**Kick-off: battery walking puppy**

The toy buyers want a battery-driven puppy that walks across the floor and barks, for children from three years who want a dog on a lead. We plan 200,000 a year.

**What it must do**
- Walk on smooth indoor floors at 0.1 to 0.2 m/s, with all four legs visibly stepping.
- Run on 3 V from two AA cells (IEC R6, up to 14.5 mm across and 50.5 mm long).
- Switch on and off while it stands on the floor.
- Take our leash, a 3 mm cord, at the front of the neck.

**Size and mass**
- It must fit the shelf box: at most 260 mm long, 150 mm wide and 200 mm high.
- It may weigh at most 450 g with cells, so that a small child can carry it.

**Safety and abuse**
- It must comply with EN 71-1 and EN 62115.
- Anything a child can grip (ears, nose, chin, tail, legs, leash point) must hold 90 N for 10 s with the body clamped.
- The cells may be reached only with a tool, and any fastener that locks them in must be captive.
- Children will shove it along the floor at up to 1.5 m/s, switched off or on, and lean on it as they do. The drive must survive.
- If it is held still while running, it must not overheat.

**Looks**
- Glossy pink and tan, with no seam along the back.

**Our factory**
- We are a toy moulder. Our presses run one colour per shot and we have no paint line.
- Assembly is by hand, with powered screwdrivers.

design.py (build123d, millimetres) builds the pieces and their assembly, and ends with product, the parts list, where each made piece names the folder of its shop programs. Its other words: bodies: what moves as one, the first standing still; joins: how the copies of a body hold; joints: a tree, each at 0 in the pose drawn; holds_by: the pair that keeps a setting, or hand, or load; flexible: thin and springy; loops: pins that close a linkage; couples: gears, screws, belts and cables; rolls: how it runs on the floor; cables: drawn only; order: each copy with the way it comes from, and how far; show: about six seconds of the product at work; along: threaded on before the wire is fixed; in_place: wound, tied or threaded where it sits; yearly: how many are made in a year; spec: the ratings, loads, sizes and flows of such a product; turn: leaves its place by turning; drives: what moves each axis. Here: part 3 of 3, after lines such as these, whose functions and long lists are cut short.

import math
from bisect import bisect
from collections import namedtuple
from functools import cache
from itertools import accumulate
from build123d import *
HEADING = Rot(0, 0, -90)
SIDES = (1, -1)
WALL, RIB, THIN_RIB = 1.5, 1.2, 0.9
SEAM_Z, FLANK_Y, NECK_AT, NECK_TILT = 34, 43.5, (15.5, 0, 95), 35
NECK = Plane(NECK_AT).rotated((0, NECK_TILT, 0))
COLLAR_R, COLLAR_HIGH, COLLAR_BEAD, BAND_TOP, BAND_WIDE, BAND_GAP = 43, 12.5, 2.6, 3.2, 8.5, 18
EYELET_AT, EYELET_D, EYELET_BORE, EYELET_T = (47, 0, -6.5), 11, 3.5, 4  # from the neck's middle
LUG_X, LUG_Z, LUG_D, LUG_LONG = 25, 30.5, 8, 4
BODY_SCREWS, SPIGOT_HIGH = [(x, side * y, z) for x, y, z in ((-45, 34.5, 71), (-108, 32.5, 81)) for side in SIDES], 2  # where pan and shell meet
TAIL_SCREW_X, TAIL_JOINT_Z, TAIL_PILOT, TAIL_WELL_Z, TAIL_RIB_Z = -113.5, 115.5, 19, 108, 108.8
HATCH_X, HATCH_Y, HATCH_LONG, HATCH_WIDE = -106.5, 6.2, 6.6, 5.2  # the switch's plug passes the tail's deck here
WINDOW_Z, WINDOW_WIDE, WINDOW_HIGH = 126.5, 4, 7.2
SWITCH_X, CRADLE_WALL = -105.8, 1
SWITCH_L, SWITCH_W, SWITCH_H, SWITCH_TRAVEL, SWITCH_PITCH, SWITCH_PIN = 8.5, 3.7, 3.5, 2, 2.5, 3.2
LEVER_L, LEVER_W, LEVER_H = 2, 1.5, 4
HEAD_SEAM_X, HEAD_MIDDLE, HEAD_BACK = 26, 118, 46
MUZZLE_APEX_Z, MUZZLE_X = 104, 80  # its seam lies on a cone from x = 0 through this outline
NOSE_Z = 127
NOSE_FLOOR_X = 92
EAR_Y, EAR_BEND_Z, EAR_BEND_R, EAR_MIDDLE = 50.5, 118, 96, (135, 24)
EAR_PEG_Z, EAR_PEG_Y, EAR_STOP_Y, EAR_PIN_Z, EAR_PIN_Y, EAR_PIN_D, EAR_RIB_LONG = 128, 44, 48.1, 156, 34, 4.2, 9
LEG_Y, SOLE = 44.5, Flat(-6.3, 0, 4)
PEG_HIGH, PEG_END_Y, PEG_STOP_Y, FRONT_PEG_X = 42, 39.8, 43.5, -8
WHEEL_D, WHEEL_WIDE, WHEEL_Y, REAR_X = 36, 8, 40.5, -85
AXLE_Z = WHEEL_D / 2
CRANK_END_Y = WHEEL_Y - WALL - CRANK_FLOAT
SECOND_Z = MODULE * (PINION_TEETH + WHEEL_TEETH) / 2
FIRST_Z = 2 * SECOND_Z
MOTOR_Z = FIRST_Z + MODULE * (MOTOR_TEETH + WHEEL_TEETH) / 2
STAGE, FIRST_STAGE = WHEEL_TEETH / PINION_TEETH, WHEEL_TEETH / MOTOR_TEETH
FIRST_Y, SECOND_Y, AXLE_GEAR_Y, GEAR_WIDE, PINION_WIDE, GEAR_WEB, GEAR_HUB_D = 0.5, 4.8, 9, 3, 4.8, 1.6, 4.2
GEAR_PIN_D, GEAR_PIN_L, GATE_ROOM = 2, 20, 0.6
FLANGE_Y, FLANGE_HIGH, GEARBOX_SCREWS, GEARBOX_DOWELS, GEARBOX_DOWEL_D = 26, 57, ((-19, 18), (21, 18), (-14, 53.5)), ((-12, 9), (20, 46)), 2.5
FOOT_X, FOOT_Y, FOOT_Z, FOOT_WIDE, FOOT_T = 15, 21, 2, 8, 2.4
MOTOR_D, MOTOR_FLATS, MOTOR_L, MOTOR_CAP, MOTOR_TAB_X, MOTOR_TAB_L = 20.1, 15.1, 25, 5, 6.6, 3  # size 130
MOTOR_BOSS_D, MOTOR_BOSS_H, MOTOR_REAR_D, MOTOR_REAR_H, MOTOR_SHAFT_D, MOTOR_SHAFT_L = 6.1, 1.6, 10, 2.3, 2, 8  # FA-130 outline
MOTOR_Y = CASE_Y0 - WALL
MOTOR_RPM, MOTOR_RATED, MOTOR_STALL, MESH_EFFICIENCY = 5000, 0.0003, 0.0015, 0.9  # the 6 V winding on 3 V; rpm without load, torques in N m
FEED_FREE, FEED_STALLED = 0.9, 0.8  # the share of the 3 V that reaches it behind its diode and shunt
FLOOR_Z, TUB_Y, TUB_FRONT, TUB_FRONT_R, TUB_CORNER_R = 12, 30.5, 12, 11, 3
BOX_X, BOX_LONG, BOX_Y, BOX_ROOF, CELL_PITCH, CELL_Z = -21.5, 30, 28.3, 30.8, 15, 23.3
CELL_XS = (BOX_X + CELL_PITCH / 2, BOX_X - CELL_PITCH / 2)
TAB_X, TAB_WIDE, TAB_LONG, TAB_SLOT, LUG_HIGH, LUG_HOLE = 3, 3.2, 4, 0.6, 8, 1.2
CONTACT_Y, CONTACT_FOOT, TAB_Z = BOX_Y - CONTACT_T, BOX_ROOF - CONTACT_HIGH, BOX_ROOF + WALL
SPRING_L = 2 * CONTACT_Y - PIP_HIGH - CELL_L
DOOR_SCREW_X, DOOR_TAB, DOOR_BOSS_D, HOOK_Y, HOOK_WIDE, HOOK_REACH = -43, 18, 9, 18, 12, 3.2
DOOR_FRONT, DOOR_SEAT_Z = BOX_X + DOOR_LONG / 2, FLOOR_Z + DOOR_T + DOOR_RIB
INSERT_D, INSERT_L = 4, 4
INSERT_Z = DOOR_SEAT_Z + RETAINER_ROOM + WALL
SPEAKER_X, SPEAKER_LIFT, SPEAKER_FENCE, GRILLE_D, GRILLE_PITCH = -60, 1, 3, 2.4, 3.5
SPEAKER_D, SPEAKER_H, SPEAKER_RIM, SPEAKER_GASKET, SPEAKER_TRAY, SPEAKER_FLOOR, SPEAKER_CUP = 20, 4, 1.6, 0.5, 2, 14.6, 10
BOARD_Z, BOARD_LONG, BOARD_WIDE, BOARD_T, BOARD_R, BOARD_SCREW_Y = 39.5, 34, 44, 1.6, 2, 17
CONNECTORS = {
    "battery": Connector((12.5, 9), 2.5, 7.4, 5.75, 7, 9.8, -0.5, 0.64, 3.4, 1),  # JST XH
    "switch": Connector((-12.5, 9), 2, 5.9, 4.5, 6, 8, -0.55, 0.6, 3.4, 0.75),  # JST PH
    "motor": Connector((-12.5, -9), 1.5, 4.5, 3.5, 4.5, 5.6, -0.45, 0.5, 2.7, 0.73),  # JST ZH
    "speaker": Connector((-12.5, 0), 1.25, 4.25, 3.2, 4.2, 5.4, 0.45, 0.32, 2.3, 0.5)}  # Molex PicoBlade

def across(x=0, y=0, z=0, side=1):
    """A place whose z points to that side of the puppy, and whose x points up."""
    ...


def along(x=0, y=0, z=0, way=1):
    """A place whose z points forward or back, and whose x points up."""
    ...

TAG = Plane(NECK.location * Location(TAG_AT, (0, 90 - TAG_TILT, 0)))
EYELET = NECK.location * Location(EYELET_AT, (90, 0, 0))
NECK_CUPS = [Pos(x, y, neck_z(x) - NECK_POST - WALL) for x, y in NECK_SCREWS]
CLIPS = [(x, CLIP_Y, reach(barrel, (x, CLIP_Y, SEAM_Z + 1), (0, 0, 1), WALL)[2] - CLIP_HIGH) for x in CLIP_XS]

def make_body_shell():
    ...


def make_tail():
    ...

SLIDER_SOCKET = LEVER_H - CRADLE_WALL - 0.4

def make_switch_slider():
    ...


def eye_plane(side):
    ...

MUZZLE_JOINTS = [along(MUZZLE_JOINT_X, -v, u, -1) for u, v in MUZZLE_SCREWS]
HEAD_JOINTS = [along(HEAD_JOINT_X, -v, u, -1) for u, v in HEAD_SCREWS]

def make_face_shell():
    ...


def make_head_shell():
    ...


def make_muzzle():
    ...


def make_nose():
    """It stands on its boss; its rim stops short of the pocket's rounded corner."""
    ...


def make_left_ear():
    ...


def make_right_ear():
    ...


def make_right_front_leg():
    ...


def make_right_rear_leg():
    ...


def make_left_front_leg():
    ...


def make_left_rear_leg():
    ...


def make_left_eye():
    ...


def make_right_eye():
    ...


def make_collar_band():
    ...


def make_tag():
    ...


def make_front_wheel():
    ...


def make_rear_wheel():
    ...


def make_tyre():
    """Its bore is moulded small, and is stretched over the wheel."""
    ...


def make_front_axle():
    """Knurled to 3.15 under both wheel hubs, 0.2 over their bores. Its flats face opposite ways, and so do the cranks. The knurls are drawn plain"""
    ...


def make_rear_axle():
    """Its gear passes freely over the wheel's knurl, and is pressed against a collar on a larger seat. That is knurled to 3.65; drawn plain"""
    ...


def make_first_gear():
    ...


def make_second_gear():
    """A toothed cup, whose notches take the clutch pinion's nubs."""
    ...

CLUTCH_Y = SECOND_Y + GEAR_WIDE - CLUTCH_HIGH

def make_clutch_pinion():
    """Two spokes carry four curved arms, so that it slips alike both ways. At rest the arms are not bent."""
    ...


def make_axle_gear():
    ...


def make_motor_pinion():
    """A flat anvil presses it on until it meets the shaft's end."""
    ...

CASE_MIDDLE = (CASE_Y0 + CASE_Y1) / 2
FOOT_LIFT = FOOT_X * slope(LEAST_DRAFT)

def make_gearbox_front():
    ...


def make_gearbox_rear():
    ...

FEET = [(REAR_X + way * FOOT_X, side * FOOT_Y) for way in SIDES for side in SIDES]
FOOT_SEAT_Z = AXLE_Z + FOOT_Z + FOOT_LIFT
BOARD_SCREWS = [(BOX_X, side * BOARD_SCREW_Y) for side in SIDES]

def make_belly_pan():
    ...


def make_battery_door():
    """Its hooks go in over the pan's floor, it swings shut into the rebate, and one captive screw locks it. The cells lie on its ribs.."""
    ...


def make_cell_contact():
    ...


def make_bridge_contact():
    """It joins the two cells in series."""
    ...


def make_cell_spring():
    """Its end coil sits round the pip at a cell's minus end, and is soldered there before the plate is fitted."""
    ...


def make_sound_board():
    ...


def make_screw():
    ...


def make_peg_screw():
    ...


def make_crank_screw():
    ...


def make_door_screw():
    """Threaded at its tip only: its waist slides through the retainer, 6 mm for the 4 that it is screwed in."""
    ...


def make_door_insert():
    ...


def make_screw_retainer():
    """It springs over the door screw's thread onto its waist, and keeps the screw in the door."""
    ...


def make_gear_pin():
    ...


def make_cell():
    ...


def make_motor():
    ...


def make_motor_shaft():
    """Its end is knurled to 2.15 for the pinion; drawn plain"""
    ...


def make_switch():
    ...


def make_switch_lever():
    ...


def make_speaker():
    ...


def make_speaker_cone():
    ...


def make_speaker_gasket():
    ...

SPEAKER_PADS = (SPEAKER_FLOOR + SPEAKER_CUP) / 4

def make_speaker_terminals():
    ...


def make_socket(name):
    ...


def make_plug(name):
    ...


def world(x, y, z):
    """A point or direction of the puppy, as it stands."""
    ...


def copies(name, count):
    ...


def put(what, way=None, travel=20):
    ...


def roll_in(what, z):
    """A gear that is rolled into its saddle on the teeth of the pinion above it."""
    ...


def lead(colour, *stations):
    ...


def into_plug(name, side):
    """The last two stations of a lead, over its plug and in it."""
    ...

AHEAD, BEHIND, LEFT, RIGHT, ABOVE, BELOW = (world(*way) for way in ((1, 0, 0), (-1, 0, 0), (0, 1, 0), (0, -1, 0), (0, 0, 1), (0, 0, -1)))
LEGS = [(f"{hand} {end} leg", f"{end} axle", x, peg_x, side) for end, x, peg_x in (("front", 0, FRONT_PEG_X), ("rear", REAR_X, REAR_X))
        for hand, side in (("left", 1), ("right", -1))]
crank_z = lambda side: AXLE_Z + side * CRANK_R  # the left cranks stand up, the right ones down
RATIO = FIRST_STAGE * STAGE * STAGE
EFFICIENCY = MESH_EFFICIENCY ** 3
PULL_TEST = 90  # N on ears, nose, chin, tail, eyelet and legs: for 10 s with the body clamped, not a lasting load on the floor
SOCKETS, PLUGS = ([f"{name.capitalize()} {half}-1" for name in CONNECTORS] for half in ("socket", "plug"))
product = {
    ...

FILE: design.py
    "joins": [
        ["Motor pinion-1", "Motor shaft-1", "press"], ["Axle gear-1", "Rear axle-1", "press"],
        *([f"{end} wheel-{k}", f"{end} axle-1", "press"] for end in ("Front", "Rear") for k in (1, 2)),
        *([f"Tyre-{k}", f"Rear wheel-{k}", "press"] for k in (1, 2)),  # stretched on
        *([contact, "Belly pan-1", "stake"] for contact in (*copies("Cell contact", 2), "Bridge contact-1")),  # tabs folded over
        ["Cell spring-1", "Bridge contact-1", "solder"], ["Cell spring-2", "Cell contact-2", "solder"],
        ["Door insert-1", "Belly pan-1", "press"],  # melted in
        ["Screw retainer-1", "Door screw-1", "press"],  # a light grip on the waist: the door pushes it along as the screw is backed out
        *([socket, "Sound board-1", "solder"] for socket in SOCKETS),
        *([plug, socket, "press"] for plug, socket in zip(PLUGS, SOCKETS)),  # friction locks that a hand pulls out
        ["Speaker gasket-1", "Belly pan-1", "glue"], ["Left eye-1", "Face shell-1", "glue"], ["Right eye-1", "Face shell-1", "glue"],
        ["Collar band-1", "Body shell-1", "glue"], ["Tag-1", "Body shell-1", "glue"]],
    "joints": [
        *({"name": name, "type": "hinge", "on": "body", "moves": name, "at": world(x, y, AXLE_Z + z), "axis": LEFT}
          for name, x, y, z in (("rear axle", REAR_X, 0, 0), ("front axle", 0, 0, 0), ("second gear", REAR_X, CASE_MIDDLE, SECOND_Z),
                                ("first gear", REAR_X, CASE_MIDDLE, FIRST_Z), ("rotor", REAR_X, MOTOR_Y, MOTOR_Z))),
        *({"name": name, "type": "hinge", "on": axle, "moves": name, "at": world(x, side * LEG_Y, crank_z(side)), "axis": LEFT} for name, axle, x, _, side in LEGS),
        {"name": "switch", "type": "slide", "on": "body", "moves": "switch", "at": world(SWITCH_X + SWITCH_H, 0, WINDOW_Z), "axis": ABOVE,
         "range": [0, SWITCH_TRAVEL], "holds_by": ["Switch lever-1", "Switch-1"]}],
    "loops": [{"between": ["body", name], "type": "slot", "at": world(peg_x, side * (FLANK_Y - WALL), crank_z(side) + PEG_HIGH), "axis": LEFT, "along": ABOVE}
              for name, _, _, peg_x, side in LEGS],
    "couples": [
        {"follows": "second gear", "drive": "rear axle", "ratio": -STAGE, "between": ["Clutch pinion-1", "Axle gear-1"]},
        {"follows": "first gear", "drive": "second gear", "ratio": -STAGE, "between": ["First gear-1", "Second gear-1"]},
        {"follows": "rotor", "drive": "first gear", "ratio": -FIRST_STAGE, "between": ["Motor pinion-1", "First gear-1"]}],
    "rolls": {"along": AHEAD, "driven_by": "rear axle",
              "wheels": [*(["rear axle", tyre] for tyre in copies("Tyre", 2)), *(["front axle", dish] for dish in copies("Front wheel", 2))]},
    "drives": [{"joint": "rear axle", "by": ["Motor-1", "Motor shaft-1"], "rated": round(MOTOR_RATED * RATIO * EFFICIENCY, 3),
                "peak": round(MOTOR_STALL * FEED_STALLED * RATIO * EFFICIENCY, 3),
                "speed": round(MOTOR_RPM * FEED_FREE * 6 / RATIO)}],  # speed without load; it walks at 0.14 m/s
    # One rail: 3 V from two AA cells in series, by the battery leads to J1 on the sound board and its resettable 0.5 A fuse F1.
    # Stop: the tail switch (0.5 A) follows the fuse, on J2 by the two yellow leads, and cuts everything. Switch, leads and plug are a finished harness:
    # the plug goes through the tail's deck, two forks hold the leads under the back, and their loop, folded over the board, lets the body be lifted off with the plug in.
    # Motor: on J3, 0.15 A running and 0.4 A stalled, switched by Q2 from the microcontroller U1, with D4 and C3 across it. U1 reads its current on the
    # shunt R6; after 2 s over 0.3 A, or 60 s of running, it stops the motor until the puppy is switched off and on. D3 keeps the voltage of a pushed motor off the rail.
    # D1 holds the rail at -0.4 V and trips the fuse if the cells are reversed.
    # Speaker: 8 ohm on J4, 0.1 A mean, switched by Q1 from U1, which holds the bark. There are no brakes or encoders.
    # Each lead is soldered at its far end, where a dab of hot-melt glue relieves it; solder and glue are not drawn
    "cables": [
        *(lead(colour, ((x - TAB_X, CONTACT_Y, TAB_Z + LUG_HIGH - TAB_WIDE / 2), (0, -1, 0)), ((x - TAB_X, BOX_Y - 5, 47), (0, -0.1, 1)),
               ((x / 2 - 7, 18, 59 - side), (-side / 2 + 0.5, -1, 0)), *into_plug("battery", side)) for colour, x, side in zip(("red", "black"), CELL_XS, SIDES)),
        *(lead("yellow", ((SWITCH_X - 2.2, 0.2, z), (0, 1, 0)), *(((HATCH_X - 0.5, HATCH_Y + side * 0.8, TAIL_JOINT_Z + high), (0, 0, -1)) for high in (5, 0)),
               *(((x + past, y, foot + 3 + side * 0.6), (1, 0, 0)) for x, y, foot in CLIPS for past in (-1.5, 1.5)),
               ((-20, 8 + side, 92), (1, 0, -0.8)), ((-6, 9 + side, 81), (0, 0, -1)), ((-20, 9 + side, 75), (-1, 0, 0)), ((-58, 9 + side, 75), (-1, 0, 0)),
               ((-66, 9 + side, 68), (0, 0, -1)), ((-50, 9 + side, 61), (1, 0, 0)), *into_plug("switch", side))
          for z, side in zip((WINDOW_Z + SWITCH_PITCH, WINDOW_Z), SIDES)),
        *(lead(colour, ((REAR_X + side * MOTOR_TAB_X, MOTOR_Y - MOTOR_L - MOTOR_TAB_L + 0.4, AXLE_Z + MOTOR_Z + 1), (0, 0, 1)),
               ((REAR_X + 7 + side * 5, -31, 72 - 2 * side), (1, 0, 0.3)), ((-66, -18, 73 - side), (0.5, 1, 0)), ((-50, -9 + side, 68), (1, 0, -0.5)),
               *into_plug("motor", side)) for colour, side in zip(("red", "blue"), SIDES)),
        *(lead("white", ((SPEAKER_X + side, SPEAKER_PADS, FLOOR_Z + WALL + SPEAKER_LIFT + SPEAKER_TRAY + 1.3), (0, 0, 1)), ((-54, 3 + side, 46), (0.3, -0.1, 1)),
               ((-43, side, 60), (1, 0, 0)), *into_plug("speaker", side)) for side in SIDES)],
    "order": [
        {"group": "gearbox", "steps": [
            put("Gearbox front-1"),
            {"group": "motor", "steps": [put(["Motor-1", "Motor shaft-1"]), put("Motor pinion-1", LEFT, 10)]},
            {"group": "first gear", "steps": [put("First gear-1"), put("Gear pin-1", RIGHT, 22)]},
            {"group": "second gear", "steps": [put("Second gear-1"), put("Clutch pinion-1", LEFT, 5), put("Gear pin-2", RIGHT, 22)]},
            {"group": "rear axle", "steps": [put("Rear axle-1"), put("Axle gear-1", LEFT, 35)]},
            put("@motor", BEHIND, 25), roll_in("@first gear", FIRST_Z), roll_in("@second gear", SECOND_Z), roll_in("@rear axle", 0),
            put("Gearbox rear-1", BEHIND, 25), put(copies("Gearbox screw", 3), BEHIND, 12)]},
        {"group": "board", "steps": [put("Sound board-1"), put(SOCKETS, ABOVE, 8)]},
        *({"group": name, "steps": [
            put(f"{end} wheel-{k}"), *([put(f"Tyre-{k}", world(0, side, 0))] if end == "Rear" else []),
            put(f"{name.capitalize()}-1", world(0, side, 0), 15), put([f"Crank screw-{n}", f"Leg screw-{n}"], world(0, -side, 0), 20)]}
          for n, ((name, *_, side), end, k) in enumerate(zip(LEGS, ("Front", "Front", "Rear", "Rear"), (1, 2, 1, 2)), 1)),
        *({"group": f"{hand.lower()} ear", "steps": [put(f"{hand} ear-1"), put(f"Ear screw-{k}", way, 12)]} for k, hand, way in ((1, "Left", RIGHT), (2, "Right", LEFT))),
        {"group": "face", "steps": [
            put("Face shell-1"),
            {"group": "muzzle", "steps": [put("Muzzle-1"), put("Nose-1", AHEAD), put("Nose screw-1", BEHIND, 50)]},
            put("@muzzle", AHEAD, 50), put(copies("Muzzle screw", 2), BEHIND, 70), put(["Left eye-1", "Right eye-1"], AHEAD, 50)]},
        {"group": "head", "steps": [  # built on its back, so that the ears lie in their notches
            put("Head shell-1"), put("@left ear", AHEAD, 40), put("@right ear", AHEAD, 40), put("@face", AHEAD, 40), put(copies("Head screw", 2), BEHIND, 80)]},
        {"group": "back", "steps": [
            put("Body shell-1"),
            {"group": "switch", "steps": [put(["Switch-1", "Switch lever-1"]), put("Switch slider-1", AHEAD, 6)]},
            put("@switch", ABOVE, 12), put("Tail-1", ABOVE, 20), put("Tail screw-1", BELOW, 90),
            {"put": ["Collar band-1"], "in_place": "wound"},  # a self-adhesive strip, wrapped once round
            put("Tag-1", world(*TAG.z_dir), 10),
            put("@head", ABOVE, 40), put(copies("Neck screw", 3), BELOW, 80)]},
        {"group": "door", "steps": [put("Battery door-1"), put("Screw retainer-1", ABOVE, 10)]},
        {"group": "minus contact", "steps": [put("Cell contact-2"), put("Cell spring-2", RIGHT, 10)]},
        {"group": "bridge", "steps": [put("Bridge contact-1"), put("Cell spring-1", LEFT, 10)]},
        put("Belly pan-1"), put("Door insert-1", ABOVE, 20),
        put("Cell contact-1", BELOW, 25), put("@minus contact", BELOW, 25), put("@bridge", BELOW, 25),
        put(["Speaker-1", "Speaker cone-1", "Speaker gasket-1", "Speaker terminals-1"], ABOVE, 85),
        put("@gearbox", ABOVE, 90), put(copies("Foot screw", 4), ABOVE, 80),
        put("@board", ABOVE, 60), put(copies("Board screw", 2), ABOVE, 60), put(["Battery plug-1", "Motor plug-1", "Speaker plug-1"], ABOVE, 55),
        put("Front axle-1", LEFT, 85),
        *(put(f"@{name}", world(0, side, 0), 30) for name, *_, side in LEGS[::-1]),  # pressed on by the wheel's face under the sole; a nest then holds the soles level
        put("Switch plug-1", ABOVE, 55), put("@back", ABOVE, 75), put(copies("Body screw", 4), BELOW, 85), put("Chest screw-1", AHEAD, 30),
        put(copies("Cell", 2), BELOW, 25),  # each is tilted in against its spring
        {"put": ["@door"], "turn": {"at": world(DOOR_FRONT, 0, FLOOR_Z), "axis": RIGHT, "angle": 14}, "path": [world(-5, 0, -1.5), world(0, 0, -15)]},
        put("Door screw-1", BELOW, 15)],  # it is pushed through its retainer beforehand, and hangs in the door
    "show": [{"move": {"switch": SWITCH_TRAVEL}, "seconds": 0.5}, {"move": {"rear axle": 1440}, "seconds": 5, "steady": True}, {"move": {"switch": 0}, "seconds": 0.5}],
    "spec": {"size": [130, 236, 177], "volts": 3, "grams": 350,
             "loads": [{"on": copy, "newtons": PULL_TEST, "way": way, "at": world(*at)} for copy, way, at in (
                 ("Left ear-1", LEFT, (HEAD_SEAM_X, EAR_Y + 12, EAR_PEG_Z)), ("Nose-1", AHEAD, (NOSE_FLOOR_X + 14, 0, NOSE_Z)),
                 ("Tail-1", ABOVE, (TAIL_SCREW_X + 4, 0, WINDOW_Z + 18)), ("Body shell-1", AHEAD, EYELET.position + (EYELET_D / 2, 0, 0)),
                 ("Right front leg-1", BELOW, (0, -LEG_Y - 8, crank_z(-1) + SOLE.v)), ("Right rear leg-1", BELOW, (REAR_X, -LEG_Y - 8, crank_z(-1) + SOLE.v)),
                 ("Left front leg-1", LEFT, (0, LEG_Y + 8, crank_z(1) + SOLE.v)), ("Muzzle-1", ABOVE, (NOSE_FLOOR_X + 3, 0, MUZZLE_APEX_Z - 7)))]},
}

if __name__ == "__main__":
    screw, peg_screw, crank_screw, pin = make_screw(), make_peg_screw(), make_crank_screw(), make_gear_pin()
    front_wheel, rear_wheel, tyre = make_front_wheel(), make_rear_wheel(), make_tyre()
    cell, contact, spring = make_cell(), make_cell_contact(), make_cell_spring()
    minus_ends = [HEADING * across(x, -side * CONTACT_Y, CELL_Z, side) for x, side in zip(CELL_XS, SIDES)]
    under = lambda x, y, z: HEADING * Location((x, y, z), (180, 0, 0))
    shaft = lambda y, z: HEADING * across(REAR_X, y, AXLE_Z + z)
    hubs = lambda x: [HEADING * across(x, side * WHEEL_Y, AXLE_Z, side) * Rot(0, 0, 90 - 90 * side) for side in SIDES]
    cranks = [HEADING * Plane((x, side * LEG_Y, crank_z(side)), x_dir=(-side, 0, 0), z_dir=(0, side, 0)).location for _, _, x, _, side in LEGS]
    leg_pegs = [HEADING * across(peg_x, side * PEG_END_Y, crank_z(side) + PEG_HIGH, -side) for *_, peg_x, side in LEGS]
    crank_pegs = [HEADING * across(x, side * CRANK_END_Y, crank_z(side), -side) for _, _, x, _, side in LEGS]
    ear_pegs = [HEADING * across(HEAD_SEAM_X, side * EAR_PEG_Y, EAR_PEG_Z, -side) for side in SIDES]
    gearbox, neck, switch = HEADING * Pos(REAR_X, 0, AXLE_Z), HEADING * NECK.location, HEADING * along(SWITCH_X, 0, WINDOW_Z)
    motor, speaker = shaft(MOTOR_Y, MOTOR_Z) * Rot(0, 0, 90), under(SPEAKER_X, 0, FLOOR_Z + WALL + SPEAKER_LIFT)
    board = HEADING * Pos(BOX_X, 0, BOARD_Z)
    on_board = {name: board * Pos(*series.at, BOARD_T) for name, series in CONNECTORS.items()}
    assembly = Compound(children=[
        HEADING * make_belly_pan(),  # Belly pan-1
        HEADING * make_body_shell(),  # Body shell-1
        HEADING * make_tail(),  # Tail-1
        HEADING * make_head_shell(),  # Head shell-1
        HEADING * make_face_shell(),  # Face shell-1
        HEADING * make_muzzle(),  # Muzzle-1
        HEADING * make_nose(),  # Nose-1
        HEADING * make_left_ear(),  # Left ear-1
        HEADING * make_right_ear(),  # Right ear-1
        HEADING * eye_plane(1).location * make_left_eye(),  # Left eye-1
        HEADING * eye_plane(-1).location * make_right_eye(),  # Right eye-1

        neck * Pos(0, 0, -BAND_TOP) * make_collar_band(),  # Collar band-1
        HEADING * TAG.location * make_tag(),  # Tag-1
        cranks[0] * make_left_front_leg(),  # Left front leg-1
        cranks[1] * make_right_front_leg(),  # Right front leg-1
        cranks[2] * make_left_rear_leg(),  # Left rear leg-1
        cranks[3] * make_right_rear_leg(),  # Right rear leg-1
        HEADING * across(0, 0, AXLE_Z) * make_front_axle(),  # Front axle-1
        shaft(0, 0) * make_rear_axle(),  # Rear axle-1
        *[hub * front_wheel for hub in hubs(0)],  # Front wheel
        *[hub * rear_wheel for hub in hubs(REAR_X)],  # Rear wheel
        *[hub * tyre for hub in hubs(REAR_X)],  # Tyre
        gearbox * make_gearbox_front(),  # Gearbox front-1
        gearbox * make_gearbox_rear(),  # Gearbox rear-1
        motor * make_motor(),  # Motor-1
        motor * make_motor_shaft(),  # Motor shaft-1
        shaft(MOTOR_Y + MOTOR_SHAFT_L - PINION_WIDE, MOTOR_Z) * make_motor_pinion(),  # Motor pinion-1
        shaft(FIRST_Y, FIRST_Z) * make_first_gear(),  # First gear-1
        shaft(SECOND_Y + GEAR_WIDE, SECOND_Z) * Rot(180, 0, 0) * make_second_gear(),  # Second gear-1
        shaft(CLUTCH_Y, SECOND_Z) * make_clutch_pinion(),  # Clutch pinion-1
        shaft(AXLE_GEAR_Y, 0) * make_axle_gear(),  # Axle gear-1
        *[shaft(CASE_MIDDLE - GEAR_PIN_L / 2, z) * pin for z in (FIRST_Z, SECOND_Z)],  # Gear pin
        HEADING * Pos(0, 0, FLOOR_Z) * make_battery_door(),  # Battery door-1
        *[place * Pos(0, 0, SPRING_L) * cell for place in minus_ends],  # Cell
        *[place * spring for place in minus_ends],  # Cell spring
        *[HEADING * Location((x, BOX_Y, 0), (0, 0, 180)) * contact for x in CELL_XS],  # Cell contact
        HEADING * Pos(BOX_X, -BOX_Y, 0) * make_bridge_contact(),  # Bridge contact-1
        board * make_sound_board(),  # Sound board-1
        on_board["battery"] * make_socket("battery"),  # Battery socket-1
        on_board["battery"] * make_plug("battery"),  # Battery plug-1
        on_board["switch"] * make_socket("switch"),  # Switch socket-1
        on_board["switch"] * make_plug("switch"),  # Switch plug-1
        on_board["motor"] * make_socket("motor"),  # Motor socket-1
        on_board["motor"] * make_plug("motor"),  # Motor plug-1
        on_board["speaker"] * make_socket("speaker"),  # Speaker socket-1
        on_board["speaker"] * make_plug("speaker"),  # Speaker plug-1
        speaker * make_speaker(),  # Speaker-1
        speaker * make_speaker_cone(),  # Speaker cone-1
        speaker * make_speaker_gasket(),  # Speaker gasket-1
        speaker * make_speaker_terminals(),  # Speaker terminals-1
        switch * make_switch(),  # Switch-1
        switch * make_switch_lever(),  # Switch lever-1
        switch * Pos(-SWITCH_TRAVEL / 2, 0, SWITCH_H + LEVER_H - SLIDER_SOCKET) * make_switch_slider(),  # Switch slider-1
        *[place * peg_screw for place in leg_pegs],  # Leg screw
        *[place * crank_screw for place in crank_pegs],  # Crank screw
        *[place * peg_screw for place in ear_pegs],  # Ear screw
        *[under(x, y, z - WALL) * screw for x, y, z in BODY_SCREWS],  # Body screw
        HEADING * along(LUG_X + WALL, 0, LUG_Z) * screw,  # Chest screw-1
        under(DOOR_SCREW_X, 0, DOOR_SEAT_Z - WALL) * make_door_screw(),  # Door screw-1
        HEADING * Pos(DOOR_SCREW_X, 0, INSERT_Z + INSERT_L) * make_door_insert(),  # Door insert-1
        HEADING * Pos(DOOR_SCREW_X, 0, DOOR_SEAT_Z) * make_screw_retainer(),  # Screw retainer-1
        *[HEADING * Pos(x, y, BOARD_Z + BOARD_T) * screw for x, y in BOARD_SCREWS],  # Board screw
        *[HEADING * Pos(x, y, FOOT_SEAT_Z + FOOT_T - 2 * FOOT_LIFT) * screw for x, y in FEET],  # Foot screw
        *[gearbox * along(-WALL, y, z, -1) * screw for y, z in GEARBOX_SCREWS],  # Gearbox screw
        *[under(*cup.position) * screw for cup in NECK_CUPS],  # Neck screw
        *[HEADING * joint * Pos(0, 0, WALL) * screw for joint in HEAD_JOINTS],  # Head screw
        *[HEADING * joint * Pos(0, 0, WALL) * screw for joint in MUZZLE_JOINTS],  # Muzzle screw
        HEADING * along(NOSE_FLOOR_X - WALL, 0, NOSE_Z, -1) * screw,  # Nose screw-1
        under(TAIL_SCREW_X, 0, TAIL_JOINT_Z - WALL) * screw,  # Tail screw-1
    ])
